**Product:** a ride-on pallet truck for 2 t that can also drive itself

**Who and why**
- Factories and warehouses that shuttle pallets between fixed stations. Drivers handle the odd jobs; the routine trips should run without one.

**Volume and cost**
- 300 a year
- Works cost at most €28,000 each; one-off tooling at most €120,000

**Performance**
- 2,000 kg, centred 600 mm from the fork heel; lift at least 100 mm
- 2 m/s on the level; slopes of 10% laden and 16% empty
- Rider up to 120 kg, with side protection that bears the same weight
- Driverless docking within ±10 mm
- An 8-hour shift; charging in breaks is allowed

**Size and mass**
- Length at most 2,600 mm with a rider aboard and 2,200 mm driverless
- Width at most 1,050 mm; must pass 2.7 m doorways
- At most 800 kg with battery

**Must fit**
- Three-runner pallets of 1000 × 1200 mm (ISO 6780), entered along the runners: 710 mm between the outer blocks, 100 mm entry height, open underneath
- The sites' 48 V, 100 A contact chargers

**Environment and safety**
- Indoors, on dry concrete
- EN ISO 3691-1 with a rider, EN ISO 3691-4 driverless
- People must be protected in both directions of travel, with and without a load

**Maker**
- An industrial-truck builder with its own plate, machine, weld, paint and assembly shops, and regular suppliers of castings, forgings, extrusions, gears, springs, plastics, rubber, hydraulics and electronics

# The design

## What two tonnes do to the truck

The heaviest case is 2,000 kg of load, about 700 kg of truck and a 120 kg rider: 2,820 kg.

- **Load wheels.** The steered wheel stands 450 mm ahead of the heel and the load wheels 981 behind it. With the load at 600, each fork's wheels carry 19.6 kN × 1,050 / 1,431 / 2 = 7.2 kN, and about 7.6 kN with the frame's share.
- **Slope.** 2,820 × 9.81 × (0.10 + 0.02 rolling) = 3.3 kN at the tyre.
- **Rider.** 1,180 N at the platform's edge or on a raised side guard.
- **Tiller.** I assume a 300 N shove on its head.

## Getting the load off the floor

| Choice | Options | Outcome |
|---|---|---|
| Support | Forks cantilevered from the heel | 19.6 kN × 0.6 m = 11.8 kN·m tips a 700 kg truck |
| | **Wheels in the fork tips, swung down as the heel rises** | Chosen |
| Wheel drive | A cylinder in each fork | 35 kN at 150 bar needs a 55 mm bore; the fork has 51 mm inside |
| | **Pull rods from one heel linkage** | Chosen; both forks rise together |
| Traction | Two driven wheels | A second motor and brake add 31 kg, plus a gearbox and inverter |
| | **One driven, steered wheel and two castors** | Chosen for cost |
| Battery | Lead-acid of equal usable energy | 4.3 kWh / (0.8 × 30 Wh/kg) = 180 kg, which takes the truck to about 825 kg |
| | **Lithium, 48 V 100 Ah, 55 kg** | Chosen |

The truck is therefore two frames. The drive frame stays at floor level. The load frame carries forks and battery and rises on a parallelogram of two levers and two upper links, each 145 mm between pins.

One upright cylinder lifts it. Load, frame, battery and linkage weigh about 22.5 kN; a 50 mm bore has 1,963 mm², so they rest on about 115 bar. The relief valve opens at 150 bar, or 29.4 kN.

With the forks down, a wheel arm has 158 mm of lever to its wheels and 34 mm to its rod. The rod pulls 7.6 × 158 / 34 = 35 kN, its worst value, since the ratio falls as the forks rise. This sets 20 mm pins of hardened 42CrMo4 and 45 mm levers.

## Forks that fit the pallet

The forks are 685 mm across, 12.5 mm clear of the blocks on each side. That leaves 2.5 mm beyond the docking error, so the tips narrow to 110 mm. They stand 85 mm high when lowered. Each has two 80 × 70 rollers on a rocker; a roller carries 3.8 kN, or about 4 with the forks raised, against its rating of 700 kg.

## Grip, drive and steering

Two springs press the wheel down with about 2.6 kN and the drive unit weighs about 1 kN. That 3.6 kN would need a friction of 0.92 on the laden slope. So a 20 mm cylinder on the lift circuit adds 314 mm² × 11.5 MPa = 3.6 kN when laden. Now 0.46 is enough, or 0.53 with the suspension at its lowest; whether the sites' dry concrete gives that has still to be measured.

| Axis | Needed | Given |
|---|---|---|
| Traction, laden slope | 3.32 kN × 0.115 m = 382 N·m | 170 N·m rated, 520 peak |
| Traction, 16% with only the rider | 820 × 9.81 × 0.18 × 0.115 = 167 N·m | 170 N·m rated |
| Steering at standstill | 0.6 × 8.2 kN × 19 mm = 93 N·m with the suspension at its highest, more for the tyre's contact length | 220 N·m |
| Lift | 22.5 kN plus friction | 29.4 kN at relief |

A 19:54 spur stage and a bought 5:41 bevel set give 23.3:1. Tapered roller bearings carry the lay and wheel shafts; a crossed roller bearing of 115 × 240 carries the whole turning unit. The motor stands still above it, so no power lead twists. The price is that the rotor's lower bearing sits in the turning ring gear. Carrier, slewing bearing and ring gear must centre it, so their registers are held to H7 and js6, with each pair of seats coaxial within 0.03 mm.

## A rider who is only sometimes there

The platform folds up, which shortens the truck from 2,355 to 1,970 mm. At its edge the rider loads the heel buffers with 1,180 × 541 / 68 = 9.4 kN, so the arms are 15 mm wear steel. The side guards are 35 × 5 tube. With 1,180 N on the tube's end, the 30 mm journal at its outer bearing sees 155 MPa of bending and 103 of torsion, about 236 MPa combined. The 8 mm roll pin between journal and cam is nearer its limit: 1,180 × 463 / 30 = 18.2 kN in each shear plane, where about 21.4 shears it, and its hole weakens the journal. Pin and drilled section must be worked out for repeated loads before the guards are released, and thickened if they fall short.

## Seeing toward the forks

Scanners at the two front corners can't see past the battery box. A third looks through a slot at the heel, over the lowered forks, with a fan of 155°. A pallet hides that view, so an ultrasonic sensor in each tip looks out of its far end. Driverless and forks first, speed is held to 0.3 m/s. Even so, the two ultrasonic lobes meet only 890 mm past the tips, and with a load someone stepping in close from the side is seen late. Before any truck is released to drive itself, more sensors must watch the pallet's whole width from its end on and pass a trial with a loaded pallet. Their number, place and reach have still to be worked out; the model that follows doesn't have them yet.

A pole carries lidar, camera and aerials from about 2 m up; the aerials end at 2,372 mm.

## Making 300 a year

A mould for the 790 mm wide front cover would, by my estimate, take most of the tooling budget. Cover and cowl are therefore vacuum-formed, and moulds are kept for small pieces.

| Pieces | Material | Process and what it asks |
|---|---|---|
| Frames, forks, lugs, links | S355, S235 | Laser-cut and bent plate, welded; pivot bores finished afterwards |
| Levers | S355 | Flame-cut, because they are 45 mm thick |
| Platform arms | Wear steel 450 HB | Cut plate, preheated for welding |
| Pins | 42CrMo4 | Turned and ground |
| Gears | 16MnCr5; ring 42CrMo4 | Turned, hobbed |
| Gear case | Ductile iron | Sand-cast; 1.5° draft, seats bored |
| Tiller arm | A356 | Cast, then machined |
| Cover, cowl | ABS | Vacuum-formed and routed; even wall |
| Guard housing and shells | ABS | Injection-moulded; 3 mm walls, 1° draft |
| Lid, screen mount, head housing | DC01, S235 | Laser, brake |

Plate, weld and paint errors add up across a pivot. Levers, links and wheel arms therefore have 3 mm on each side, filled with shims to within 0.2 mm at assembly.

Motors, brake, power pack, cylinders, battery, tiller head, sensors and controllers are bought as tested units.

## Leads between two moving frames

Eleven leads leave the box through a split gland, hang in a loop and enter the bulkhead through a second gland, which also takes the bumper's lead. Fork leads run in welded conduits. The mast's leads unplug at two couplers, reached through hand holes in the box wall. Two hydraulic hoses leave the power pack: G3/8 to the lift and G1/4 to the pressing cylinder.

## Building and servicing it

1. Weld the drive frame, milling the suspension seats before the skirt goes on. Fit scanners, castors and electrics.
2. Build the drive unit on a bench and raise it in from below; fit the power pack.
3. Fit turret, cowl and pole bracket.
4. Build the load frame with its linkage, join the frames and shim the pivots.
5. Lower in the battery; fit lid, guard bracket, tiller, platform, cover, guards, pole and head.

With its lid off, the battery is lifted and drawn out toward the forks, under the pole's arm. With the platform down and the guards raised, the front cover comes off after two screws. As the tyre wears, one 2 mm shim comes out above each castor for every 2 mm. Once it is down to 223 mm across, the tyre is changed.

## Check against the brief

| Target | Verdict |
|---|---|
| 2,000 kg | To be tested; the lift has the force, the welded frame needs a proof load |
| Lift 100 mm | Met: 115 at the heel, 114 at the tips |
| 2 m/s | Met: the tyre is changed at 223 mm, where the motor's 4,000 rpm limit still gives 4,000 / 23.3 × π × 0.223 / 60 = 2.0 m/s. One worn to 214 mm would miss by 4%; changing it early gives up over half its wear |
| Slopes | Missed on ramps with a plain foot, which the bumper strikes; to be tested on eased ones; the laden one uses more than rated torque, so only for short climbs; how long and how often must be worked out from the motor's heating and the sites' ramps |
| Rider and guards, 120 kg | To be tested; guard stress is about 236 MPa against a yield of 345, but the cam's roll pin, at 85% of its shear strength, has to be settled first |
| Docking ±10 mm | To be tested |
| 8-hour shift | To be tested; without charging, 4.3 kWh of usable energy allows 540 W on average |
| Length | Met: 2,355 and 1,970 mm, where 2,600 and 2,200 are allowed |
| Width | Met: about 921 mm over the guards, of 1,050 |
| 2.7 m doorways | Met: 2,372 mm |
| 800 kg | To be tested by weighing; the estimate is 700 |
| Pallet | Met: 685 mm across in 710, 85 high in 100 |
| Charger | To be tested at the sites' stations; the ratings match, 48 V and 100 A |
| Safety standards, people in both directions | Not met yet: forks first with a load, gaps in the view remain. The rest is to be tested, with stopping distances on the first truck |
| Cost and tooling | Not costed; one drive unit, cut plate and formed covers serve them. Suppliers' prices and shop hours must be added up against €28,000 and €120,000 before release |

Trade-offs, of which the first stays open until the buyer answers:

- The bumper hangs 19 mm above the floor and the rod eyes and heel ribs 14, so ramps need eased feet and crests. The frame stands on the castors and the bumper reaches 385 mm past their wheels. With one castor shim out for tyre wear it hangs at 17 mm, so a plain foot may rise by 17 / 385 = 4.4% at most. Question to the buyer, to be answered before the drive frame is released: are the sites' ramps eased, or can they be? If not, the bumper must hang 385 × 0.16 = 62 mm up with that shim out, level with the front scanners' plane, and bumper, skirt and scanners have to be laid out anew; the model doesn't have that. A plain crest of 16% would also stand 245 × 1,121 / 1,366 × 0.16 = 32 mm up under the heel ribs, so it could be crossed only with the forks raised.
- The forks don't enter the 800 mm end of a EUR pallet or clear bottom boards.
- The traction rotor's alignment depends on a chain of close fits.

design.py (build123d, millimetres) builds the pieces and their assembly, and ends with product, the parts list, where each made piece names the folder of its shop programs. Its other words: bodies: what moves as one, the first standing still; joins: how the copies of a body hold; joints: a tree, each at 0 in the pose drawn; stops: copies that meet at the end of a range; loops: pins that close a linkage; couples: gears, screws, belts and cables; followers: pushed along until they touch; rolls: how it runs on the floor; springs: their two ends; cables: drawn only; order: each copy with the way it comes from, and how far; show: about six seconds of the product at work; along: threaded on before the wire is fixed; carries: the load of its use; yearly: how many are made in a year; spec: the ratings, loads, sizes and flows of such a product; drives: what moves each axis; tools: tool points with their payload; unit: two parts of one bought reducer or screw; tolerances: datums, sizes and fits that matter, by piece. Part 1 of 7:

FILE: design.py
"""Dual-mode ride-on pallet truck, 2 t. X runs from the fork heel toward the platform; pairs of sizes are (x, z) unless named otherwise."""

import functools
import math

from build123d import *


SIDES = (-1, 1)
PITCH = {3: 0.5, 4: 0.7, 5: 0.8, 6: 1, 8: 1.25, 10: 1.5, 12: 1.75, 16: 2}  # ISO metric coarse
CLEAR = {3: 3.4, 4: 4.5, 5: 5.5, 6: 6.6, 8: 9, 10: 11, 12: 13.5}  # ISO 273 medium
PLAY = 0.04  # comes off every pin and shaft that runs
TIGHT = 0.02  # goes onto every shaft that is pressed in, and comes off a ball bearing's seat
SEAT = 0.03  # comes off every bore that takes a tapered bearing's cup, and off a stop dowel's hole
REGISTER, COAXIAL = 0.02, 0.03  # comes off the spigots and the bearing ring that centre the traction rotor in its stator; the zone that the axes of their seats lie in
LEAD_IN = 0.5  # the chamfer at both ends of a pivot's bore
SEAM = 1  # width and depth of the joint lines on bought housings
ROLL_PIN_D, ROLL_PIN_L, LONG_ROLL_PIN = 5, 32, 45
SWITCH_D, SWITCH_L, EYE_D, SENSOR_L = 12, 35, 18, 50  # M12 x 1 proximity switches and M18 x 1 optical sensors
CIRCLIPS = {16: (15.2, 1, 2.2, 3.7), 20: (19, 1.2, 2.6, 4), 22: (21, 1.2, 2.8, 4.2), 25: (23.9, 1.2, 3, 4.4)}  # DIN 471: groove, thickness, width, lug

# Ball detents of the platform: radii from the axis of the notched hub
BALL_D, BALL_SEAT, NOTCHED_R, DETENT_FACE, DETENT_END, DETENT_H, DETENT_SCREW = 12, 32.5, 29, 30, 78, 25, 16
DETENT_WIRE, DETENT_D, DETENT_COILS, DETENT_L, DETENT_FREE = 2.6, 13.5, 5, 25, 29.2
BALL_STROKE = NOTCHED_R + BALL_D / 2 - BALL_SEAT
DETENT_FOOT = BALL_SEAT + math.sqrt((BALL_D / 2) ** 2 - (DETENT_D / 2 - DETENT_WIRE) ** 2)  # the ball nests in the spring's end

# Forks, for a 1000 x 1200 three-runner pallet (ISO 6780), entered along its runners: open underneath, 710 between the outer blocks
FORK_L, FORK_W, FORK_SPAN, FORK_TOP, FORK_LOW, FORK_DEEP = 1200, 180, 685, 85, 28, 23
FORK_Y = (FORK_SPAN - FORK_W) / 2
FORK_T, FORK_BEND, CHEEK_T, CHEEK_BEND = 6, 14, 10, 24
FORK_SEAM, FORK_KNEE, FORK_TAPER = -760, -1020, 11
WHEEL_WINDOW, ARM_SLOT, ROD_WINDOW = (-1080, -884, 100), (-870, -790, 26), (-745, -690, 80)  # from x, to x, width
RIB_T, RIB_Y, FORK_BRIDGE_T, FORK_BRIDGE_Z = 15, 55.5, 20, (63, 45)  # z of the bridge's arch and legs
CONDUIT_D, CONDUIT_WALL, CONDUIT_L, CONDUIT_X = 12, 1.5, 120, (-1012, -640, -420, -200)
ENTRY_X, ENTRY_Z, ENTRY_D, ENTRY_SCREWS = -1120, 38, 40, 30
TIP_EYE_Y, TIP_EYE_Z = 20, 55  # from a fork's middle
HEEL_BOSS_D = 36
RIB_NOSE, RIB_HORN, RIB_LEAD_AT = (190, 122), (12, 40), (180, 148)  # the rib clears the cross tube; its horn laps the wall and takes the cylinder's push from it

# Battery box
BODY_W, BOX_T, BOX_L, BOX_LOW, BOX_TOP, BOX_RAKE, BOX_R = 790, 8, 301, 30, 845, 7.7, 32
BOX_IN = BODY_W / 2 - BOX_T
FLOOR_Z, WALL_X = 172, 214
WALL_RIB_Y, WALL_RIB, HAND_HOLE = 70, (26, 20), (120, 710, 800)  # depth and thickness of the ribs; width, foot and top of the holes that reach the mast's screws and plugs from under the cowl
LID_T, LID_END, LID_LOW, LID_SCREWS = 2, 226, 800, (60, 205)
STOP_AT, KEY_AT, PANEL_HOLE = (96, 768), (179, 768), 22.3  # IEC 60947 22 mm controls
CHARGER_AT, CHARGER, CHARGER_SCREWS, CHARGER_LID, CHARGER_LID_SCREWS = (133, 250), (148, 90, 40), (124, 36), (100, 76), (42, 60)
LASHING_AT, LASHING = (140, 106), (14, 50)
ISOLATOR_AT, ISOLATOR, ISOLATOR_FLANGE, ISOLATOR_SCREWS, ISOLATOR_STUDS = (160, 680), (56, 52), (72, 5), 56, (30, 16)  # on the far side: body, flange, screws, pitch and length of the studs
JUNCTION_AT, JUNCTION_SCREWS = (115, 146), 31
HEEL_SCANNER_AT, SCAN_SLOT = (40, 83), (360, 30)  # the base of the scanner that looks over and beside the forks; width and height of its slot in the box's back
SONAR_UNIT_AT, SONAR_UNIT, SONAR_FOOT, SONAR_SCREWS = (102, 90), (80, 60, 35), (118, 5), 104  # the ultrasonic sensors' unit: (y, z) inside the back; width, height and depth; width and thickness of its foot
HEEL_EYE_AT, HARNESS_AT, BOX_LEAD_AT = (-60, 112), (60, 345), (-150, 620)  # (y, z) in the back; (x, y) in the floor; (y, z) in the wall, still under the cowl at full lift
BATTERY_X, BATTERY, BATTERY_FOOT, BATTERY_SCREWS = 111, (190, 560, 300), 8, (130, 584)
GLAND, LOOP_Z = (90, 36), 420  # the slots that the leads between the frames pass, and the foot of their loop
GLAND_LEADS = {"plus": (10, 22, 7), "minus": (10, 6, 7), "forks": (9, -10, 7), "battery": (5, -26, 7),
               "near stop": (5, -24, -8), "far stop": (5, -12, -8), "mode": (5, 0, -8), "key return": (5, 12, -8), "edge": (4, 24, -8), "key feed": (5, 36, 0),
               "scanner": (5, -37, 4), "ultrasonic": (5, -35, -7)}  # diameter and place in the slot

# Lift linkage
LIFT = 115
HEEL_PIN, LEVER_PIN, LINK_RISE = (140, 40), (275, 94), 464
ROD_PIN, CROSS_TUBE_AT = (112, 66), (207, 85)
ARM_PIN = (-823, 65)
TIP_PIN, BOGIE_PIN = (-826, 31), (-981, 40)
PULLER, PULLER_SUNK = (8, 12), 15  # thread and depth; in a bogie's trunnion it starts this deep, behind the roll pin
PIN_S, PIN_L, BUSH_S, BUSH_L = 20, 25, 23, 28  # small and large pins and the H7 seats of their bushes
LEVER_T, LINK_T, LUG_T, ARM_T, ROCKER_T, ROCKER_H = 45, 20, 12, 20, 10, 40
SIDE_GAP, SIDE_SHIM = 3, 2.8  # room beside each lever, link and wheel arm for the errors of plate, weld and coat; shims chosen at assembly fill it to 0.2
CROSS_TUBE_D, CROSS_TUBE_WALL, CROSS_TUBE_L = 48.3, 6.5, 565
LINK_Y, ARM_Y, ROCKER_Y = 350, 57, 41
ROD_W, ROD_BAR_T, ROD_T, ROD_DROP, ROD_SETBACK, ROD_CHEEK_L = LEVER_T + 2 * SIDE_GAP, 15, 20, 2.5, 55, 115
ROLLER_D, ROLLER_W, ROLLER_X = 80, 70, 48
ROLLER_SHIM = 0.8  # carries a roller's side thrust from its bearing's inner ring to the rocker plate
BRIDGE_X, BRIDGE_Z, BRIDGE = -874, 46, (20, 40)
ARM_ROLL_PIN = 35  # its lean from level
RAM_X, RAM_FOOT, RAM_CLOSED, RAM_STROKE, RAM_EYE, RAM_PORT = 265, 362, 290, 120, 64, 62
ROD_L = math.dist(ROD_PIN, TIP_PIN)
ROD_SLOPE = math.degrees(math.atan2(ROD_PIN[1] - TIP_PIN[1], ROD_PIN[0] - TIP_PIN[0]))

# Drive frame
FRAME_X, FRAME_T, SKIRT_T, BULKHEAD_T, FRAME_LOW, FRAME_TOP = 308, 10, 12, 15, 35, 880
FRAME_FACE = FRAME_X + BULKHEAD_T
FRONT_X, FRONT_R, FRONT_SWEEP, CORNER_R, SKIRT_TOP = 640, 1000, 17, 110, 293
WING_TOP, WING_EDGE = 886, (411, 345)  # x of the wing's front edge at its foot and top
NOTCH_Y, NOTCH_Z, SLOT_Y, SLOT_Z = 230, 243, (68, 162), 160
VENTS, VENT_AT, VENT_PITCH, VENT_W, VENT_L, VENT_GROWTH, VENT_SLOPE = 8, (328, 495), 24, 9, 50, 3, -23
NICHE_X, NICHE_Y, NICHE_Z, NICHE_T = 520, 262, 128, 4
SCANNER_AT, SCANNER_SCREWS = (562, 312), 40  # (x, y)
SCANNER_SCREW_X, SCANNER_LEAD_X, SCANNER_LEAD_HOLE, SCAN_PLANE = -8, -24, 14, 67  # from a scanner's axis and base
DECK_Z = FRAME_TOP + FRAME_T
GUSSET_Y = 120
STRIP_W, STRIP_T, SEAM_STRIP = 36, 6, (21, 3)
RAM_LUG_RISE, RAM_NOSE = 230, (28, -50, 28)  # the nose of the cylinder's upper cheeks from their pin: reach, foot and top
LIMIT_X, LIMIT_GAP, LIMIT_LAP, LIMIT_T, LIMIT_LEAD_AT = 281, 2.5, 4, 6, (-80, 800)  # the switches for forks down and up look at the side of that nose
BUMPER_Y, BUMPER_X, BUMPER_R, BUMPER_SWEEP, BUMPER_FRONT_R, BUMPER_Z = 446, 756, 115, 6, 2000, 19
RAIL_T, RAIL_H, EDGE_T, APRON_T, APRON_X = 6, 24, 14, 10, 322
CASTOR_AT, CASTOR_H, CASTOR_D, CASTOR_TRAIL, CASTOR_SCREWS, SHELF_T = (420, 278), 140, 100, 35, (105, 80), 15
CASTOR_SHIMS, CASTOR_SHIM_T = 3, 2  # they set the drive springs to mid travel; one comes out of each side for every 2 mm that the tyre wears
SHELF_Z = CASTOR_H + CASTOR_SHIMS * CASTOR_SHIM_T
MAST_LEAD_Z, COUPLER, POWER_HOLE, HORN_AT = 825, (40, 16, 23), (-300, 655), (-85, 500)  # coupler: thread, height and neck

# Drive and steering unit
STEER_X, WHEEL_D, WHEEL_W, WHEEL_BOLTS = 450, 230, 75, 76
AXLE_Z = WHEEL_D / 2
SPUR_M, MOTOR_TEETH, LAY_TEETH, BEVEL_TEETH, CROWN_TEETH = 2, 19, 54, 5, 41
STEER_M, RING_TEETH, STEER_TEETH = 3, 96, 18
BACKLASH = 0.15
LAY_Y = SPUR_M * (MOTOR_TEETH + LAY_TEETH) / 2
SERVO_Y = -STEER_M * (RING_TEETH + STEER_TEETH) / 2
CASE_TOP, CASE_FLANGE_R, CASE_FLANGE_T, CASE_WALL, CASE_DRAFT = 288, 120, 12, 8, 1.5
SPUR_FLOOR, SPUR_ROOM, LAY_SEAT_Z, COLUMN_R = 252, (24, 58), 200, 32
DRUM_R, DRUM_ROOM, DRUM_Y, DRUM_FACE, SNOUT_R, SNOUT_Y, CUP_Y = 88, 73, (42, 56), 120, 46, 15, 28
LAY_CUPS, CUP_RING_L, LAY_NUT_H, SHIM = (212, 230), 3.5, 6, 0.5  # z of the backs of the two 30204 cups
CASE_BOLT_R, CASE_BOLTS, CASE_DOWELS, LID_BOLT_R = 104, (15, 165, 215, 270, 325), (-10, 190), 80.5
CASE_RIM_R, CASE_EAR_R, CASE_EAR_T = 70, 12, 39  # a stiff rim with two ears holds the joint shut round the lay gear
EAR_BOLT_R, EAR_BOLTS = 97, (10, 170)  # about the lay shaft, wide enough for a straight driver to pass the drum
DOWEL_SLOT = (9, 8 + PLAY)  # the case takes one dowel in a hole and the other in this slot, which points at the hole
OIL_LEVEL, FILLER_SEAT, DRAIN_R = 264, 16, 60
BREATHER_Y, BREATHER_RISER, OIL_TRAP = -44, 7, (24, 5, 4)  # the trap under the riser: diameter, depth, and width of the notch by which it drains back, above the teeth and behind the motor's shaft
SPLINE_M, SPLINE_TEETH, SPLINE_RELIEF = 1.25, 26, (29, 60, 72)  # the hob runs out in the relief: its diameter and ends
RING_T, RING_BOSS, RING_SPIGOT = 25, 3, 6
SLEW_D, SLEW_OD, SLEW_B, SLEW_PITCH, SLEW_PCI, SLEW_PCO, SLEW_N = 115, 240, 28, 178, 139, 217, 8
SLEW_Z = CASE_TOP + RING_T + RING_BOSS
SLEW_RECESS, SLEW_RELIEF, AIRWAY_W, CARRIER_T = 3, (195, 1.5), 20, 20  # relief: diameter and depth
CARRIER_Z = SLEW_Z + SLEW_B - SLEW_RECESS
CARRIER_TOP = CARRIER_Z + CARRIER_T
MOTOR_D, MOTOR_L, MOTOR_FLANGE, MOTOR_PILOT, MOTOR_BOLTS = 170, 220, 190, 110, 152
MOTOR_SHAFT_HOLE = 20.8  # clears the shaft, whose drive end runs in the ring gear's 6204; until the motor is fitted it keeps the rotor off the stator's iron
BRAKE_D, BRAKE_H, BRAKE_BOLTS, BRAKE_HUB = 148, 64, 132, (9, 34)
SERVO_PILOT, SERVO_BOLTS, CENTRE_SWITCH_Y, CENTRE_SWITCH_L = 64, 70, 131, 60
CENTRE_POCKET = (16, 5)  # diameter, wider than the centre switch's face, and depth
GUIDE_AT, GUIDE_D, GUIDE_Z, GUIDE_BLOCK, GUIDE_BOLTS = (362, 175), 25, (244, 540), (66, 70, 30), 44
GUIDE_SEAT = (84, 38, 1, 11)  # length, width, depth and corner; milled in one set-up once lugs and top plate are welded to the bulkhead, and before the skirt is, so that the rods are parallel
SLEEVE_D, SLEEVE_BORE, SLEEVE_SEAT, SPRING_TRAVEL = 45, 26, 21, 10
SPRING_WIRE, SPRING_D, SPRING_COILS, SPRING_FREE = 9, 66, 7.5, 177
SPRING_L = GUIDE_Z[1] - GUIDE_BLOCK[2] - CARRIER_TOP
SLEEVE_L = GUIDE_Z[1] - GUIDE_Z[0] - 2 * (GUIDE_BLOCK[2] + SPRING_TRAVEL)
PRESS_AT, PRESS, PRESS_BOLTS = (85, 432), (32, 65, 75), 44  # the cylinder that presses the wheel down under load: (y, z) on the bulkhead

# Power pack and electrics: places are (y, z) on the bulkhead, sizes are width, height and depth
PACK_AT, PACK_REACH, PACK_BOLTS, PACK_BOLT_Z, PACK_FLANGE = (285, 565), 77, 144, 40, 12
PANEL_T, PANEL_SCREWS = 6, ((-362, 447), (-362, 672), (-55, 600), (205, 767))
PANEL_FACE = FRAME_FACE + PANEL_T
UNITS = {"inverter": ((-300, 542), (130, 160, 65)), "steering drive": ((-300, 390), (120, 90, 45)), "contactor": ((-335, 730), (60, 80, 70)), "fuse": ((-265, 728), (36, 92, 40)),
         "computer": ((-130, 716), (170, 116, 55)), "safety controller": ((18, 718), (100, 110, 70)), "converter": ((-145, 605), (140, 70, 35)),
         "safety relay": ((84, 718), (22.5, 100, 70)), "steering fuse": ((-231, 728), (26, 70, 40)), "brake relay": ((109, 718), (22.5, 100, 70))}
BOARD_AT, BOARD, BOARD_SCREWS, BOARD_RISE = (168, 718), (86, 80, 1.6), (76, 70), 8
BOARD_OUTPUTS, BOARD_INPUTS, BOARD_SUPPLY = [(-14 + 12 * k, -33) for k in range(4)], (4, 33), (-37, 4.5)  # its terminals

# Front cover and cowl: rows of z, x where the corner facet leaves the side, x and y where it meets the front, x of the crown
COVER_T, COVER_DRAFT, COVER_R, COVER_BLEND, COVER_GAP = 4.2, 3, 70, 10, 2
COVER_SIDE = (380, 394)  # (x, y) on the plane of the side
COVER_ROWS = ((190, 528, 588, 322, 640), (SKIRT_TOP, 528, 588, 322, 640), (520, 490, 568, 306, 611), (736, 440, 538, 295, 573), (756, 436, 551, 298, 586), (940, 388, 506, 285, 543))
COVER_STEP = (736, 756)
NEST_HOLE, NEST_SCREW = (262, 664), 5  # (y, z) of the tooling holes behind the reflectors
HOOK_Y, HOOK_SKEW, HOOK_T, HOOK_H, HOOK_FACE, HOOK_FINGER = 260, 0.5, 20, 60, (3.65, 6.5), (14, 14)  # the hem's hooks, turned to lie flat on the cover: depth and lean of the glued face, width and length of the finger
KEEPER, KEEPER_DROP, HOOK_PLAY = (26, 44, 6), 4, 0.5  # the eyes inside the skirt that take them
COVER_TOP, COVER_BROW, COVER_BROW_Y, COVER_TAB_Y, COVER_SLOT_Z, COVER_SCREW = 888, 813, 279, 225, 262, (375, 840)
RECESS = ((165, 302, 12), (192, 605, 55), (210, 630, 12), (210, 726, 12))  # (y, z, radius) round its floor
RECESS_X, RECESS_LEAN = 612, 8
REFLECTOR = ((238, 643), (288, 650), (294, 730), (256, 730), (256, 712), (280, 708), (278, 684), (240, 680))  # (y, z)
COWL_T, COWL_LOW, COWL_ROOF, COWL_RAKE, COWL_R = 3, 805, (236, 906), 6, 18
COWL_ROWS = ((770, 231, 383.5, 412, 535, 286, 572), (980, 242, 372.5, 385, 495, 273, 535))  # z, x of the back, y of the side, then as above
SPINE_X, SPINE_Y, SPINE_TOP, SPINE_TAIL, SPINE_KNEE, SPINE_R = (258, 490), 105, 983, 947, 390, 10
COWL_CUT_Z, COWL_HOLE, COWL_POST = 886, 96, (410, 82)

# Guards and their housing
GUARD_AT, GUARD_D, GUARD_WALL, GUARD_BEND, GUARD_ROOT, GUARD_Y, GUARD_SPLAY, GUARD_DROP = (592, 957), 35, 5, 70, 104, 372, 7.5, 467
SHELL_FROM, SHELL_L, SHELL_IN, SHELL_OUT, SHELL_WALL, SHELL_SCREWS, SHELL_GROOVE = 104, 378, 19, 29, 3, (30, 348), (44, 270, 6)
PAD_T, MOULD_DRAFT, BOSS_FLOOR = 20, 1, 4
GUARD_PLATE_T, GUARD_PLATE_Y, GUARD_FOOT_X, GUARD_BOLT_Y = 15, (29.5, 79.5), (497, 537), (-54.5, -11, 11, 54.5)
# A dowel in each cam locks its guard in the outer plate, hanging or raised; the guard is pushed inward at its bend to swing it.
CAM_T, CAM_LOBE, CAM_HUB, CAM_FLAT, CAM_PIN_D, LATCH_FACE, LATCH_BAR = 25, 41, 29, 22, 8, 32, (15, 25)
LOCK_D, LOCK_HOLE, LOCK_R, LOCK_ANGLE, LOCK_L, LOCK_DEPTH = 12, 12.2, 29, 150, 32, 8
JOURNAL_D, JOURNAL_Y, JOURNAL_SEAT, JOURNAL_POCKET = 30, (18, 130), 34, (21, 12)
JOURNAL_COLLAR, WELD_BEVEL = 97.5, 4  # the tube is butt-welded to the bevelled collar through its whole wall, and the seam dressed flush
PUSH_WIRE, PUSH_D, PUSH_COILS, PUSH_FREE = 1.8, 20, 11, 86  # one spring between the two journals
PUSH_L = 2 * (JOURNAL_Y[0] + JOURNAL_POCKET[1])
CAM_Y = GUARD_PLATE_Y[1] - (GUARD_PLATE_T + CAM_T) / 2
GUARD_PUSH = GUARD_PLATE_Y[1] - GUARD_PLATE_Y[0] - GUARD_PLATE_T - CAM_T
GUARD_SWITCH_Y = CAM_Y + SWITCH_D / 2
NOSE_X, NOSE_Y, NOSE_TOP, NOSE_WALL, NOSE_R = (491, 675), 105, 1005, 3, 14
HOOD_SCREW_X, HOOD_SEAT, CHIN_SCREW, TILLER_PAD = 560, 988, (650, 89), (585, 84, 150, 8)  # pad: x, length, width, thickness

# Tiller
TILLER_AT, TILLER_SWING = (415, 1061), 75
TURRET_D, TURRET_H, TURRET_FLANGE, TURRET_BOLTS, TURRET_STOP_Z, TURRET_STOP_D = 70, 85, 104, 87, 60, 10
YOKE_STOP_X, YOKE_STOP = 36, (8, 24, 43)
TURRET_STOP = 90 + math.degrees(math.atan2(YOKE_STOP[1] / 2, YOKE_STOP_X) + math.asin(TURRET_STOP_D / 2 / math.hypot(YOKE_STOP[1] / 2, YOKE_STOP_X)))
YOKE_Z, YOKE_T, YOKE_Y, HUB_R, HUB_W = 987, 12, 57, 44, 100
CAP_D, CAP_T, CAP_PILOT, CAP_SCREWS, CAP_BOSS = 78, 5, 52, 64, (36, 2)
HUB_STOP, HUB_STOP_R, HUB_STOP_D = -100, 39, 8
NECK_X, NECK_W, NECK_TOP, SPIGOT, TILLER_LEAD_X = (-15, 35), 60, 103, (34, 36, 40), 10
RETURN_D, RETURN_WIRE, RETURN_LEG_HOLE, COIL_L, COIL_POCKET = 42, 3.5, 3.8, 33, 36  # the return springs, drawn as long as they grow with the tiller right down
DAMPER_L, DAMPER_FLAT, DAMPER_SHAFT, DAMPER_SLOT, DAMPER_SCREW = 21, 10.5, (8, 5, 10), (12, 10), (-10.5, 12)  # shaft: diameter, flats, length; slot: length, depth; set screw: y, length
LEAD_SLOT, LEAD_SLOT_W = ((-9, -2, 10), (1, 15, 4), (19, 15, 4), (32, -2, 20), (56, -7)), 16  # the roof of the slot in which the leads bend on the pitch axis
DRAG_D, DRAG_T = 84, 5  # the friction washer
ANGLE_SENSOR_SCREWS, HUB_BUSH_L, PITCH_SENSOR_L, MAGNET, MAGNET_HOLE = 72, 20, 16, (8, 4), 8.1

# Platform
HINGE_AT, HINGE_ARM_T = (614, 200), 15
COIL_D, COIL_WIRE = 45, 4.5  # its torsion springs
COIL_LEG = (20, 7, 62)  # their fixed leg: slope, bend radius and end below the hinge
HINGE_ARM_Y = SLOT_Y[1] - LUG_T - 1 - HINGE_ARM_T / 2
TREAD_Z, TREAD_T, TREAD_X, TREAD_Y, TREAD_R, TREAD_SWEEP, TREAD_CORNER = 158, 4, (716, 1155), 245, 720, 16, 20
RIM_TOP, RIM_HEEL, RIM_KEEL, RIM_TOE = 170, 141, (1028, 130), (1082, 146)
SWITCH_MAT_T, MAT_T, TIE, TIE_X = 3, 4, 25, (730, 940)
MAT_SLOTS, MAT_PITCH, MAT_SLOT, MAT_ROWS, MAT_GROOVE = 8, 54, (105, 16), (877, 1002), (750, 240, 10)  # groove: x, length, width
BUFFER_Z, BUFFER_D, BUFFER_H, FOLD_SWITCH, DETENT_W, SLOT_GUARD_T = 132, 40, 20, (-34, 23), 40, 3  # the switch from the hinge
LUG_SHOULDER, SLOT_REACH, HORN_ROOM = (14, 40), (14, 4), 43  # from the hinge: inner and outer lug rise close behind the cover, and the arm's horn passes under the guard
BUFFER_STOP, BUFFER_GIVE, HEEL_PAD = (51, 3.2), 1.2, (52, 8)  # a steel tube round each buffer ends its give

# Pole, screen and sensor head
MAST_X, MAST_TUBE, MAST_TOP, MAST_Y, MAST_LEAN, MAST_BOLTS = 282, (80, 40, 4), 1174, 96, 30, (-29, 17)
FOOT_T, ARM_TUBE, ARM_END = 10, (100, 40, 5), 108
FOOT_HOLE, BEAM_HOLE, BEAM_HOLE_Y, ARM_HOLE = 24, 22, 20, 32  # the leads' ways, each with a grommet
MAST_MID = (MAST_Y - MAST_TUBE[1] / 2 * math.tan(math.radians(45 - MAST_LEAN / 2)), MAST_TOP - MAST_TUBE[1] / 2)  # (y, z) where the centre lines of leg and beam meet
LEG_L = (MAST_MID[1] - DECK_Z - FOOT_T) / math.cos(math.radians(MAST_LEAN))
FOOT_Y = MAST_MID[0] + LEG_L * math.sin(math.radians(MAST_LEAN))
POLE_X, POLE_D, POLE_WALL, POLE_TOP = 150, 70, 5, 2060
COLLAR_D, COLLAR_H, COLLAR_FLOOR, COLLAR_BOLTS = 85, 44, 18, 50
SCREEN_AT, SCREEN, SCREEN_GLASS, SCREEN_TILT, VESA = (276, 1652), (270, 183, 35), (226, 137), 8, 100  # VESA MIS-D 100
MOUNT_W, MOUNT_Z, MOUNT_SCREWS = 82, (1572, 1735), (1595, 1712)
HEAD_X, HEAD_W, HEAD_Z, HEAD_T, HEAD_BEND, HEAD_CHIN = 267, 120, (1902, 2246), 2, 12, 25
WRAP_SEAM, RIVET_NUT_D, RIVET_NUT_HEAD = 12, 9, 1.5
HEAD_SCREWS, HEAD_SADDLES, HEAD_BARS, HEAD_BAR, HEAD_BAR_SCREWS = (1935, 2020), (1965, 2048), (2062, 2212), 12, 90
LIDAR_WINDOW, VISOR_AT, VISOR_L, VISOR_TILT, VISOR_T, VISOR_BAR, LIDAR_SEAT = (2078, 2180, 92), (212, 2180), 90, 25, 3, 2194, 46
CAMERA_Z, CAMERA = 2018, (70, 56, 14)
BEACON_AT, SIGNAL_AT, PUCK_X, SPOT_X = (185, 2005), (142, 2194), 180, 222
POD_X, POD_Y, POD_Z, POD_ARM_Z, POD_ARM_T, AERIAL_AT = 176, 134, 2089, (2071, 2158), 3, (211, 82)  # aerial: (x, y)


# ---------------------------------------------------------------- drawing aids

def polar(radius, degrees, centre=(0, 0)):
    return centre[0] + radius * math.cos(math.radians(degrees)), centre[1] + radius * math.sin(math.radians(degrees))


def tan(degrees):
    return math.tan(math.radians(degrees))


def minus(a, b):
    return a[0] - b[0], a[1] - b[1]


def grid(dx, dy, centre=(0, 0)):
    return [(centre[0] + i * dx / 2, centre[1] + k * dy / 2) for i in SIDES for k in SIDES]


def ring(diameter, count, start=0):
    return [polar(diameter / 2, start + k * 360 / count) for k in range(count)]


def both_sides(half):
    """The corners of a symmetric outline from those on its +x side."""
    return [*half, *((-c[0], *c[1:]) for c in reversed(half) if c[0])]


def put_face(edges, mode):
    face = Face(Wire(edges))
    add(face if face.normal_at().Z > 0 else -face, mode=mode)


def outline(*corners, mode=Mode.ADD):
    """Sketches a polygon; a corner (x, y, radius) is rounded."""
    runs = []
    for k, corner in enumerate(corners):
        before, at, after = (Vector(c[:2]) for c in (corners[k - 1], corner, corners[(k + 1) % len(corners)]))
        if len(corner) < 3 or not corner[2]:
            runs.append([at])
            continue
        u, v = (before - at).normalized(), (after - at).normalized()
        half = math.radians(u.get_angle(v)) / 2
        reach = corner[2] / math.tan(half)
        runs.append([at + u * reach, at + (u + v).normalized() * corner[2] * (1 / math.sin(half) - 1), at + v * reach])
    edges = []
    for run, following in zip(runs, runs[1:] + runs[:1]):
        edges += [Edge.make_three_point_arc(*run)] if len(run) == 3 else []
        edges += [Edge.make_line(run[-1], following[0])] if (run[-1] - following[0]).length > 1e-6 else []
    put_face(edges, mode)


def belt(*wheels, mode=Mode.ADD):
    """Sketches the outline of a belt round circles (x, y, radius), listed anticlockwise."""
    pairs = list(zip(wheels, wheels[1:] + wheels[:1]))
    normals = [math.degrees(math.atan2(b[1] - a[1], b[0] - a[0]) - math.acos((a[2] - b[2]) / math.dist(a[:2], b[:2]))) for a, b in pairs]
    edges = []
    for k, (a, b) in enumerate(pairs):
        wrap = (normals[k] - normals[k - 1]) % 360
        edges += [Edge.make_three_point_arc(*(polar(a[2], normals[k] - wrap * f, a) for f in (1, 0.5, 0))), Edge.make_line(polar(a[2], normals[k], a), polar(b[2], normals[k], b))]
    put_face(edges, mode)


def shifted(path, by):
    """An open path of corners (x, y, radius), moved to its left."""
    ways = [(Vector(b[:2]) - Vector(a[:2])).normalized() for a, b in zip(path, path[1:])]
    out = []
    for corner, u, v in zip(path, ways[:1] + ways, ways + ways[-1:]):
        at = Vector(corner[:2]) + Vector(-u.Y - v.Y, u.X + v.X) * (by / (1 + u.dot(v)))
        out.append((at.X, at.Y, corner[2] - math.copysign(1, u.cross(v).Z) * by if len(corner) > 2 and corner[2] else 0))
    return out


def bent(thickness, *path):
    """Sketches the section of a bent sheet, which lies to the left of the path."""
    outline(*path, *reversed(shifted(path, thickness)))


def bow(x0, y, crown, radius, sweep, corner):
    """The path of a U with a bowed front, anticlockwise from (x0, -y)."""
    peak = crown + radius * (1 / math.cos(math.radians(sweep)) - 1)
    shoulder = peak - y * tan(sweep)
    return [(x0, -y), (shoulder, -y, corner), (peak, 0, radius), (shoulder, y, corner), (x0, y)]


def holes(diameter, *points):
    with Locations(*points):
        Circle(diameter / 2, mode=Mode.SUBTRACT)


def window(x0, x1, y0, y1, radius=0, mode=Mode.SUBTRACT):
    outline((x0, y0, radius), (x1, y0, radius), (x1, y1, radius), (x0, y1, radius), mode=mode)


def aim(at, way, x_dir=None):
    """The place at a point, with its z along way."""
    return Location(Plane(at, x_dir=x_dir, z_dir=way))


def peg(diameter, length, way, *points, mode=Mode.ADD):
    with Locations(*(aim(p, way) for p in points)):
        Cylinder(diameter / 2, length, align=(Align.CENTER, Align.CENTER, Align.MIN), mode=mode)


def drill(diameter, depth, way, *points):
    peg(diameter, depth, way, *points, mode=Mode.SUBTRACT)


def taper(diameter, length, way, *points, mode=Mode.ADD):
    """A moulded boss or pin hole that widens along way by 0.6 degrees a side."""
    with Locations(*(aim(p, way) for p in points)):
        Cone(diameter / 2, diameter / 2 + length * tan(0.6), length, align=(Align.CENTER, Align.CENTER, Align.MIN), mode=mode)


def tap(size, depth, way, *points):
    """A blind thread, with its core hole three pitches deeper."""
    drill(size, depth, way, *points)
    drill(round(size - PITCH[size] + 0.001, 1), depth + 3 * PITCH[size], way, *points)


def block(x0, x1, y0, y1, z0, z1, radius=0, mode=Mode.ADD):
    solid = Solid.make_box(x1 - x0, y1 - y0, z1 - z0, Plane((x0, y0, z0)))
    add(solid.fillet(radius, solid.edges()) if radius else solid, mode=mode)


def lathe(*corners, about=Plane.XY, mode=Mode.ADD):
    """Revolves a section of corners (diameter, z) about the z of a plane."""
    face = Face(Wire.make_polygon([(d / 2, 0, z) for d, z in corners]))
    add(Solid.revolve(face, 360, Axis.Z).moved(about.location), mode=mode)


def ends(diameter, z0, z1, edge=1):
    """The corners of a cylinder's outside, chamfered at both ends."""
    return (diameter - 2 * edge, z0), (diameter, z0 + edge), (diameter, z1 - edge), (diameter - 2 * edge, z1)


def bore(diameter, z0, z1, edge=0.5):
    """The corners of a bore with a lead-in at both ends, from z1 down to z0."""
    return (diameter + 2 * edge, z1), (diameter, z1 - edge), (diameter, z0 + edge), (diameter + 2 * edge, z0)


def groove(shaft, diameter, z, way):
    """The corners of a DIN 471 groove whose loaded side lies at z, in rising order."""
    z0, z1 = sorted((z, z + way * (CIRCLIPS[shaft][1] + 0.1)))
    return (diameter, z0), (CIRCLIPS[shaft][0], z0), (CIRCLIPS[shaft][0], z1), (diameter, z1)


def cross_hole(diameter, way, at=(0, 0), reach=45):
    """A hole right through a plate that lies in XZ, for a roll pin."""
    drill(diameter, 2 * reach, way, Vector(at[0], 0, at[1]) - Vector(way).normalized() * reach)


def pivot_bores(diameter, thickness, *points, plane=Plane.XZ):
    """Bores with a lead-in at both ends, through a plate that lies about the plane."""
    for at in points:
        lathe((0, thickness / 2), *bore(diameter, -thickness / 2, thickness / 2, LEAD_IN), (0, -thickness / 2), about=Plane(plane.location * Pos(at)), mode=Mode.SUBTRACT)


def notches(*angles):
    """Cuts the 90 degree notches that a detent's ball drops into."""
    for a in angles:
        root = polar(BALL_SEAT - BALL_D / 2 * math.sqrt(2), a)
        outline(root, polar(BALL_D, a - 45, root), polar(BALL_D, a + 45, root), mode=Mode.SUBTRACT)


def teeth(module, count, backlash=BACKLASH, room=0):
    """Sketches a 20 degree involute gear with a tooth on +x; room is added at tips and roots."""
    pitch = module * count / 2
    base, tip, root = pitch * math.cos(math.radians(20)), pitch + module + room, pitch - 1.25 * module + room

    def half(radius):
        roll = math.acos(min(1, base / radius))
        return math.degrees((math.pi * module - 2 * backlash) / 4 / pitch + tan(20) - math.radians(20) - math.tan(roll) + roll)

    low, edges = max(base, root), []
    for k in range(count):
        mid, step = k * 360 / count, 360 / count
        flank = lambda s, radii: Edge.make_three_point_arc(*(polar(r, mid + s * half(r)) for r in radii))
        foot = lambda s: [Edge.make_line(polar(root, mid + s * half(low)), polar(low, mid + s * half(low)))] if low > root else []
        edges += [*foot(-1), flank(-1, (low, pitch, tip)), Edge.make_three_point_arc(*(polar(tip, mid + s * half(tip)) for s in (-1, 0, 1))), flank(1, (tip, pitch, low)), *foot(1),
                  Edge.make_three_point_arc(*(polar(root, mid + a) for a in (half(low), step / 2, step - half(low))))]
    put_face(edges, Mode.ADD)


UP, DOWN, AHEAD, BACK, FAR, NEAR = (0, 0, 1), (0, 0, -1), (1, 0, 0), (-1, 0, 0), (0, 1, 0), (0, -1, 0)
RISING, FALLING = (1, 0, 1), (1, 0, -1)


# ---------------------------------------------------------------- covers

def cover_side(x):
    return COVER_SIDE[1] - (x - COVER_SIDE[0]) * tan(COVER_DRAFT)


def wing_x(z):
    return WING_EDGE[0] + (WING_EDGE[1] - WING_EDGE[0]) * (z - SKIRT_TOP) / (WING_TOP - SKIRT_TOP)


RECESS_PLANE = Plane((RECESS_X, 0, RECESS[0][1]), x_dir=FAR, z_dir=(1, 0, tan(RECESS_LEAN)))


@functools.cache
def cover_loft(inset):
    """All that lies within the front cover's plain face, or within a face that far inside it."""
    back = WING_EDGE[1] - 80
    with BuildPart() as body:
        for z, x_side, x_front, y_front, crown in COVER_ROWS:
            slant = inset * (0.08 if z in COVER_STEP else 0.02)  # keeps the wall even where it leans
            x_side, x_front, crown = x_side - slant, x_front - slant, crown - slant
            with BuildSketch(Plane.XY.offset(z + inset * 0.2 * (z in COVER_STEP))) as section:
                with BuildLine():
                    Polyline((x_front, y_front), (x_side, cover_side(x_side)), (back, cover_side(back)), (back, -cover_side(back)), (x_side, -cover_side(x_side)), (x_front, -y_front))
                    ThreePointArc((x_front, -y_front), (crown, 0), (x_front, y_front))
                make_face()
                fillet(section.vertices().filter_by(lambda v: v.X > back + 1), COVER_R)
                if inset:
                    offset(amount=-inset, kind=Kind.INTERSECTION)
        loft(ruled=True)
    return body.part


@functools.cache
def cover_body(inset=0.0):
    """The same with its blends."""
    with BuildPart() as recess:
        for rise in (0, 48):
            with BuildSketch(RECESS_PLANE.offset(rise - inset)):
                outline(*both_sides([(y, z - RECESS[0][1], r) for y, z, r in RECESS]))
                if rise or inset:
                    offset(amount=rise + inset * tan(22.5), kind=Kind.INTERSECTION)
        loft(ruled=True)
        fillet(recess.faces().sort_by(RECESS_PLANE.location.z_axis)[0].edges(), COVER_BLEND + inset)
    with BuildPart() as body:
        add(cover_loft(inset))
        for z, radius in ((SKIRT_TOP, 10 * COVER_BLEND - inset), (COVER_STEP[0], COVER_BLEND + inset), (COVER_STEP[1], COVER_BLEND + COVER_T - inset)):
            fillet(body.edges().filter_by(lambda e: abs(e.center().Z - z) < 2 and e.bounding_box().size.Z < 0.1 and e.bounding_box().min.X > FRAME_X), radius)
        plain = body.part
        add(recess.part, mode=Mode.SUBTRACT)
        fillet(new_edges(plain, recess.part, combined=body.part), COVER_BLEND - inset)
    return body.part


def cover_screw(side):
    return aim((COVER_SCREW[0], side * cover_side(COVER_SCREW[0]), COVER_SCREW[1]), (tan(COVER_DRAFT), side, 0))


COVER_EDGE = [(COVER_BROW_Y, COVER_TOP), (COVER_BROW_Y, COVER_BROW, 12)]  # (y, z) of the cut-out for the cowl
COVER_HEM = [(SLOT_Y[0], NOTCH_Z + 1), (SLOT_Y[0], COVER_SLOT_Z, 8), (SLOT_Y[1], COVER_SLOT_Z, 8), (SLOT_Y[1], NOTCH_Z + 1), (COVER_TAB_Y, NOTCH_Z + 1, 12), (COVER_TAB_Y, SKIRT_TOP + 1, 7), (BODY_W / 2 + 30, SKIRT_TOP + 1)]


def make_front_cover():
    with BuildPart() as cover:
        add(cover_body())
        add(cover_body(COVER_T), mode=Mode.SUBTRACT)
        split(bisect_by=Plane((WING_EDGE[0] + COVER_GAP, 0, SKIRT_TOP), z_dir=(WING_TOP - SKIRT_TOP, 0, WING_EDGE[0] - WING_EDGE[1])))
        with BuildSketch(Plane.YZ.offset(FRAME_FACE)):
            outline(*both_sides([*COVER_HEM, (COVER_HEM[-1][0], COVER_TOP), *COVER_EDGE]))
            with Locations(*((s * NEST_HOLE[0], NEST_HOLE[1]) for s in SIDES)):
                Circle(CLEAR[NEST_SCREW] / 2, mode=Mode.SUBTRACT)
        extrude(amount=FRONT_X, mode=Mode.INTERSECT)
        with Locations(*(cover_screw(s) for s in SIDES)):
            Cylinder(CLEAR[6] / 2, 4 * COVER_T, mode=Mode.SUBTRACT)
    return cover.part


def make_cover_hook():  # glued inside the hem, it stands on the skirt's edge and reaches down behind it
    (depth, lean), (width, length), front = HOOK_FACE, HOOK_FINGER, -SKIRT_T - HOOK_PLAY
    top = -depth - HOOK_H * tan(lean)
    with BuildPart() as hook:
        with BuildSketch(Plane.XZ):
            outline((-depth, 0), (top, HOOK_H), (top - 5, HOOK_H), (front - width, 10, 20), (front - width, -length, 4), (front, -length, 4), (front, 0))
        extrude(amount=HOOK_T / 2, both=True)
    return hook.part


def make_reflector(side):
    with BuildPart() as reflector:
        add(cover_loft(-3.0))
        with BuildSketch(Plane.YZ.offset(WING_EDGE[0])):
            outline(*((side * y, z, 3) for y, z in REFLECTOR))
        extrude(amount=FRONT_X, mode=Mode.INTERSECT)
        add(cover_loft(-0.1), mode=Mode.SUBTRACT)  # the glue line
    return reflector.part


def make_near_reflector():
    return make_reflector(-1)


def make_far_reflector():
    return make_reflector(1)

@functools.cache
def cowl_body(inset=0.0, spine=True):
    """All that lies within the cowl's face, or within a face that far inside it."""
    roof = Plane((COWL_ROOF[0], 0, COWL_ROOF[1]), x_dir=FAR, z_dir=(-tan(COWL_RAKE), 0, 1))
    with BuildPart() as body:
        for z, back, y_side, x_side, x_front, y_front, crown in COWL_ROWS:
            with BuildSketch(Plane.XY.offset(z)) as section:
                with BuildLine():
                    Polyline((x_front, y_front), (x_side, y_side), (back, y_side), (back, -y_side), (x_side, -y_side), (x_front, -y_front))
                    ThreePointArc((x_front, -y_front), (crown, 0), (x_front, y_front))
                make_face()
                fillet(section.vertices().filter_by(lambda v: v.X > back + 1), COVER_R)
                fillet(section.vertices().group_by(Axis.X)[0], COWL_R + 8)
                if inset:
                    offset(amount=-inset, kind=Kind.INTERSECTION)
        loft(ruled=True)
        split(bisect_by=roof.offset(-inset), keep=Keep.BOTTOM)
        fillet(body.faces().sort_by(Axis.Z)[-1].edges(), COWL_R - inset)
        if spine:
            with BuildPart() as hump:
                for z, lean in ((COWL_ROOF[1] - 20, 0), (SPINE_TOP + 10, 6)):
                    with BuildSketch(Plane.XY.offset(z)):
                        window(SPINE_X[0] + lean + inset, SPINE_X[1] - lean + 2 - inset, -SPINE_Y - 3 + lean + inset, SPINE_Y + 3 - lean - inset, 22 - inset, Mode.ADD)
                loft(ruled=True)
                with BuildSketch(Plane.XZ):
                    ridge = shifted([(SPINE_X[1] + 20, SPINE_TOP), (SPINE_KNEE, SPINE_TOP, 100), (SPINE_X[0] - 10, SPINE_TAIL)], inset)
                    outline(*ridge, (SPINE_X[0] - 10, COWL_LOW), (SPINE_X[1] + 20, COWL_LOW))
                extrude(amount=2 * SPINE_Y, both=True, mode=Mode.INTERSECT)
                fillet(hump.edges().filter_by(lambda e: e.bounding_box().min.Z > SPINE_TAIL - 10 and abs(e.tangent_at(0.5).Z) < 0.5 and (abs(e.center().Y) > 1 or not SPINE_X[0] + 30 < e.center().X < SPINE_X[1] - 30)), SPINE_R - inset)
    return body.part


COWL_CUTS = [(GUARD_FOOT_X[0] - 3, FRONT_X, -NOSE_Y + 6, NOSE_Y - 6), *((WALL_X, MAST_X + MAST_TUBE[0] / 2 + 3, s * FOOT_Y - 33 + 3 * (s < 0), s * FOOT_Y + 33 - 3 * (s > 0)) for s in SIDES)]


def make_cowl():
    with BuildPart() as cowl:
        add(cowl_body())
        add(cowl_body(COWL_T), mode=Mode.SUBTRACT)
        split(bisect_by=Plane.XY.offset(COWL_LOW))
        with BuildSketch(Plane.XY.offset(COWL_CUT_Z)):  # for the guard bracket and the legs of the pole bracket
            for cut in COWL_CUTS:
                window(*cut, 8, Mode.ADD)
        extrude(amount=120, mode=Mode.SUBTRACT)
        drill(COWL_HOLE, 20, DOWN, (TILLER_AT[0], 0, SPINE_TOP + 1))
        drill(CLEAR[6], 10, DOWN, *((COWL_POST[0], s * COWL_POST[1], SPINE_TOP + 1) for s in SIDES))
    return cowl.part


def nose_body(way, inset=0):
    """The upper (way 1) or lower (way -1) half of the guards' housing, drafted from the level of their axis."""
    level, lean = GUARD_AT[1], way * tan(MOULD_DRAFT)
    front = lambda z: NOSE_X[1] - (z - level) * lean
    with BuildPart() as body:
        with BuildSketch(Plane.XZ):
            outline((450, 825, 20), (556, 825, 20), (front(903), 903, 45), (front(NOSE_TOP), NOSE_TOP, 42), (535, NOSE_TOP, 80), (450, 972, 20))
            if inset:
                offset(amount=-inset)
        extrude(amount=NOSE_Y + 10, both=True)
        for s in SIDES:
            split(bisect_by=Plane((0, s * (NOSE_Y - inset), level), z_dir=(0, -s, -lean)))
        fillet(body.faces().filter_by(lambda f: abs(f.normal_at().Y) > 0.9).edges(), NOSE_R - inset)
        split(bisect_by=Plane((NOSE_X[0] + inset, 0, level), z_dir=(1, 0, -lean)))
        split(bisect_by=Plane((0, 0, level), z_dir=(0, 0, way)))
    return body.part


HOOD_BOSSES = [(HOOD_SCREW_X, s * GUARD_PLATE_Y[0], HOOD_SEAT) for s in SIDES]
CHIN_BOSSES = [(CHIN_SCREW[0], s * CHIN_SCREW[1], GUARD_AT[1]) for s in SIDES]


def hood_outside():
    with BuildPart() as body:
        add(nose_body(1))
        taper(10, 20, UP, *((x, y, z + BOSS_FLOOR) for x, y, z in HOOD_BOSSES), mode=Mode.SUBTRACT)
    return body.part


def make_guard_hood():
    with BuildPart() as hollow:
        add(nose_body(1, NOSE_WALL))
        taper(15, 20, UP, *HOOD_BOSSES, mode=Mode.SUBTRACT)
        taper(10, 50, UP, *CHIN_BOSSES, mode=Mode.SUBTRACT)
    with BuildPart() as hood:
        add(hood_outside())
        add(hollow.part, mode=Mode.SUBTRACT)
        drill(CLEAR[5], BOSS_FLOOR, UP, *HOOD_BOSSES)
        for x, y, z in CHIN_BOSSES:  # for heat-set inserts, cored up to the wall
            drill(6, 9, UP, (x, y, z))
            taper(5.2, 33, DOWN, (x, y, z + 42), mode=Mode.SUBTRACT)
        drill(GUARD_D + 2, 4 * NOSE_Y, FAR, (GUARD_AT[0], -2 * NOSE_Y, GUARD_AT[1]))
    return hood.part


def chin_outside():
    with BuildPart() as body:
        add(nose_body(-1))
        add(cowl_body(-1.0, False), mode=Mode.SUBTRACT)
        taper(10, 100, DOWN, *((x, y, z - BOSS_FLOOR) for x, y, z in CHIN_BOSSES), mode=Mode.SUBTRACT)
    return body.part


def make_guard_chin():
    with BuildPart() as hollow:
        add(nose_body(-1, NOSE_WALL))
        extrude(hollow.faces().sort_by(Axis.X)[0], amount=10, dir=BACK)  # open toward the cowl
        taper(15, 100, DOWN, *CHIN_BOSSES, mode=Mode.SUBTRACT)
    with BuildPart() as chin:
        add(chin_outside())
        add(hollow.part, mode=Mode.SUBTRACT)
        drill(CLEAR[5], BOSS_FLOOR, DOWN, *CHIN_BOSSES)
        drill(GUARD_D + 2, 4 * NOSE_Y, FAR, (GUARD_AT[0], -2 * NOSE_Y, GUARD_AT[1]))
    return chin.part


def make_tiller_pad():
    with BuildPart() as pad:
        with BuildSketch():
            RectangleRounded(*TILLER_PAD[1:3], 14)
            holes(11, *((HOOD_SCREW_X - TILLER_PAD[0], s * GUARD_PLATE_Y[0]) for s in SIDES))
        extrude(amount=TILLER_PAD[3])
    return pad.part


def guard_leaf(z0, z1, radius, inset=0):
    """The oval of a guard's shell and pad, hanging down y from the origin, rounded at z1."""
    with BuildPart() as leaf:
        with BuildSketch(Plane.XY.offset(z0)):
            outline(*both_sides([(50, -SHELL_L, 42), (75, -175, 650), (42, 0, 32)]))
            if inset:
                offset(amount=-inset)
        extrude(amount=z1 - z0, taper=MOULD_DRAFT)
        fillet(leaf.faces().sort_by(Axis.Z)[-1].edges(), radius)
    return leaf.part


def shell_groove(grow=0):
    """Takes the groove along the shell's face out of the part, or the wall round it."""
    width, length, depth = SHELL_GROOVE
    with BuildSketch(Plane.XY.offset(SHELL_OUT - depth - grow)) as floor:
        with Locations((0, -SHELL_L / 2)):
            SlotOverall(length + 2 * grow, width + 2 * grow, rotation=90)
    extrude(floor.sketch, amount=2 * depth, taper=-3 * MOULD_DRAFT, mode=Mode.SUBTRACT)


def shell_outside():
    with BuildPart() as body:
        add(guard_leaf(-SHELL_IN, SHELL_OUT, 24))
        shell_groove()
    return body.part


def make_guard_shell():
    with BuildPart() as hollow:
        add(guard_leaf(-SHELL_IN, SHELL_OUT - SHELL_WALL, 24 - SHELL_WALL, SHELL_WALL))
        shell_groove(SHELL_WALL)
        with BuildSketch(Plane.XY.offset(5)):  # saddles for the tube
            with Locations(*((0, -s) for s in SHELL_SCREWS)):
                Rectangle(44, 1.6)
        extrude(amount=SHELL_OUT, taper=-0.6, mode=Mode.SUBTRACT)
        taper(11, SHELL_OUT, UP, *((0, -s, 12) for s in SHELL_SCREWS), mode=Mode.SUBTRACT)
    with BuildPart() as shell:
        add(shell_outside())
        add(hollow.part, mode=Mode.SUBTRACT)
        with BuildSketch(Plane.XZ.offset(-5)):
            Circle(GUARD_D / 2)
            outline(*both_sides([(GUARD_D / 2 + 1, -GUARD_D), (GUARD_D / 2, 0)]))
        extrude(amount=GUARD_DROP - SHELL_FROM + 7, mode=Mode.SUBTRACT)
        drill(6, 10, UP, *((0, -s, GUARD_D / 2 - 1) for s in SHELL_SCREWS))  # heat-set inserts
    return shell.part


def make_guard_pad():
    with BuildPart() as pad:
        add(guard_leaf(0, PAD_T, PAD_T - 2))
        taper(9.5, PAD_T, UP, *((0, -s, 0) for s in SHELL_SCREWS), mode=Mode.SUBTRACT)  # the shell's screws pass here
    return pad.part


# ---------------------------------------------------------------- load frame

def box_top(x):
    return BOX_TOP + x * tan(BOX_RAKE)


def fork_path(inset=0):
    """The outer face of a fork's cheek in plan, from the seam to the tip."""
    return shifted([(FORK_SEAM, FORK_W / 2), (FORK_KNEE, FORK_W / 2, CHEEK_BEND + CHEEK_T), (-FORK_L, FORK_W / 2 - (FORK_L + FORK_KNEE) * tan(FORK_TAPER))], inset)


NOSE_FACE, NOSE_HALF = fork_path(CHEEK_T)[-1][:2]


def make_fork_channel():
    with BuildPart() as fork:
        with BuildSketch(Plane.YZ.offset(FORK_SEAM)):
            bent(FORK_T, *both_sides([(FORK_W / 2, FORK_TOP, FORK_BEND + FORK_T), (FORK_W / 2, FORK_LOW)][::-1]))
        extrude(amount=BOX_T - FORK_SEAM)
        with BuildSketch(Plane.XY.offset(FORK_TOP)):
            window(*ROD_WINDOW[:2], -ROD_WINDOW[2] / 2, ROD_WINDOW[2] / 2, 12, Mode.ADD)
        extrude(amount=-FORK_T, mode=Mode.SUBTRACT)
    return fork.part


def make_fork_deck():
    edge = fork_path(CHEEK_T)
    with BuildPart() as deck:
        with BuildSketch(Plane.XY.offset(FORK_TOP - FORK_T)):
            outline(*edge, *((x, -y, r) for x, y, r in reversed(edge)))
            window(*WHEEL_WINDOW[:2], -WHEEL_WINDOW[2] / 2, WHEEL_WINDOW[2] / 2, 10)
            for s in SIDES:
                window(*ARM_SLOT[:2], s * ARM_Y - ARM_SLOT[2] / 2, s * ARM_Y + ARM_SLOT[2] / 2, 5)
                window(ARM_PIN[0] - 11, ARM_PIN[0] + 11, s * ARM_Y, s * FORK_W / 2)  # for the collar and its roll pin
        extrude(amount=FORK_T)
        with Locations(*((ENTRY_X, s * ENTRY_SCREWS / 2, FORK_TOP) for s in SIDES)):
            CounterSinkHole(CLEAR[5] / 2, 5.6, counter_sink_angle=90)
    return deck.part


def make_fork_cheek():
    with BuildPart() as cheek:
        with BuildSketch():
            bent(CHEEK_T, *fork_path())
        extrude(amount=FORK_TOP)
        with BuildSketch(Plane.XZ):
            outline((FORK_SEAM, FORK_LOW), (FORK_SEAM - 14, FORK_DEEP), (FORK_KNEE - 6, FORK_DEEP), (-FORK_L - 10, FORK_LOW + 2), (-FORK_L - 10, FORK_TOP), (FORK_SEAM, FORK_TOP))
            holes(PIN_L, ARM_PIN)
        extrude(amount=FORK_W, both=True, mode=Mode.INTERSECT)
    return cheek.part


def make_mirrored_fork_cheek():
    with BuildPart() as cheek:
        add(make_fork_cheek())
        mirror(about=Plane.XZ, mode=Mode.REPLACE)
    return cheek.part


def make_fork_nose():
    with BuildPart() as nose:
        with BuildSketch(Plane.YZ):
            window(-NOSE_HALF, NOSE_HALF, FORK_LOW + 2, FORK_TOP - FORK_T, mode=Mode.ADD)
            holes(EYE_D, *((s * TIP_EYE_Y, TIP_EYE_Z) for s in SIDES))
        extrude(amount=BOX_T)
    return nose.part


def make_fork_rib():
    under, wall, (x, z) = FORK_TOP - FORK_T, WALL_X + BOX_T, HEEL_PIN
    with BuildPart() as rib:
        with BuildSketch(Plane.XZ):
            outline((FORK_SEAM, under), (FORK_SEAM, FORK_BRIDGE_Z[1]), (20, FORK_LOW + 2, 100), (x - 30, z - 26, 40), (x + 27, z - 26, 26), (x + 27, z + 30, 60), (*RIB_NOSE, 30), (wall + RIB_HORN[0], RIB_NOSE[1] + 28, 6),
                    (wall + RIB_HORN[0], FLOOR_Z + RIB_HORN[1] / 2), (wall + 5, FLOOR_Z + RIB_HORN[1]), (wall, FLOOR_Z + RIB_HORN[1]), (wall, FLOOR_Z), (BOX_T, FLOOR_Z), (BOX_T, under))
            holes(PIN_L, HEEL_PIN)
            holes(24, RIB_LEAD_AT)
        extrude(amount=RIB_T / 2, both=True)
        cross_hole(ROLL_PIN_D, RISING, HEEL_PIN)
    return rib.part


HEEL_BOSS_Y = (LEVER_T / 2 + SIDE_GAP, RIB_Y - RIB_T / 2)


def make_heel_boss():  # carries the heel pin right up to the lever
    with BuildPart() as boss:
        lathe(*ends(HEEL_BOSS_D, *HEEL_BOSS_Y, 0.5), *bore(PIN_L, *HEEL_BOSS_Y))
    return boss.part


def make_fork_bridge():  # carries the cheeks' load over the rod to the ribs
    inner, outer = RIB_Y - RIB_T / 2, FORK_W / 2 - CHEEK_T
    with BuildPart() as bridge:
        with BuildSketch(Plane.YZ.offset(FORK_SEAM)):
            outline(*both_sides([(inner, FORK_BRIDGE_Z[0], 6), (inner, FORK_BRIDGE_Z[1]), (outer, FORK_BRIDGE_Z[1]), (outer, FORK_TOP - FORK_T)]))
        extrude(amount=-FORK_BRIDGE_T)
    return bridge.part


CONDUIT_Y, CONDUIT_Z = (FORK_W / 2 - CHEEK_T - CONDUIT_D / 2, *[RIB_Y + (RIB_T + CONDUIT_D) / 2] * 3), FORK_TOP - FORK_T - CONDUIT_D / 2
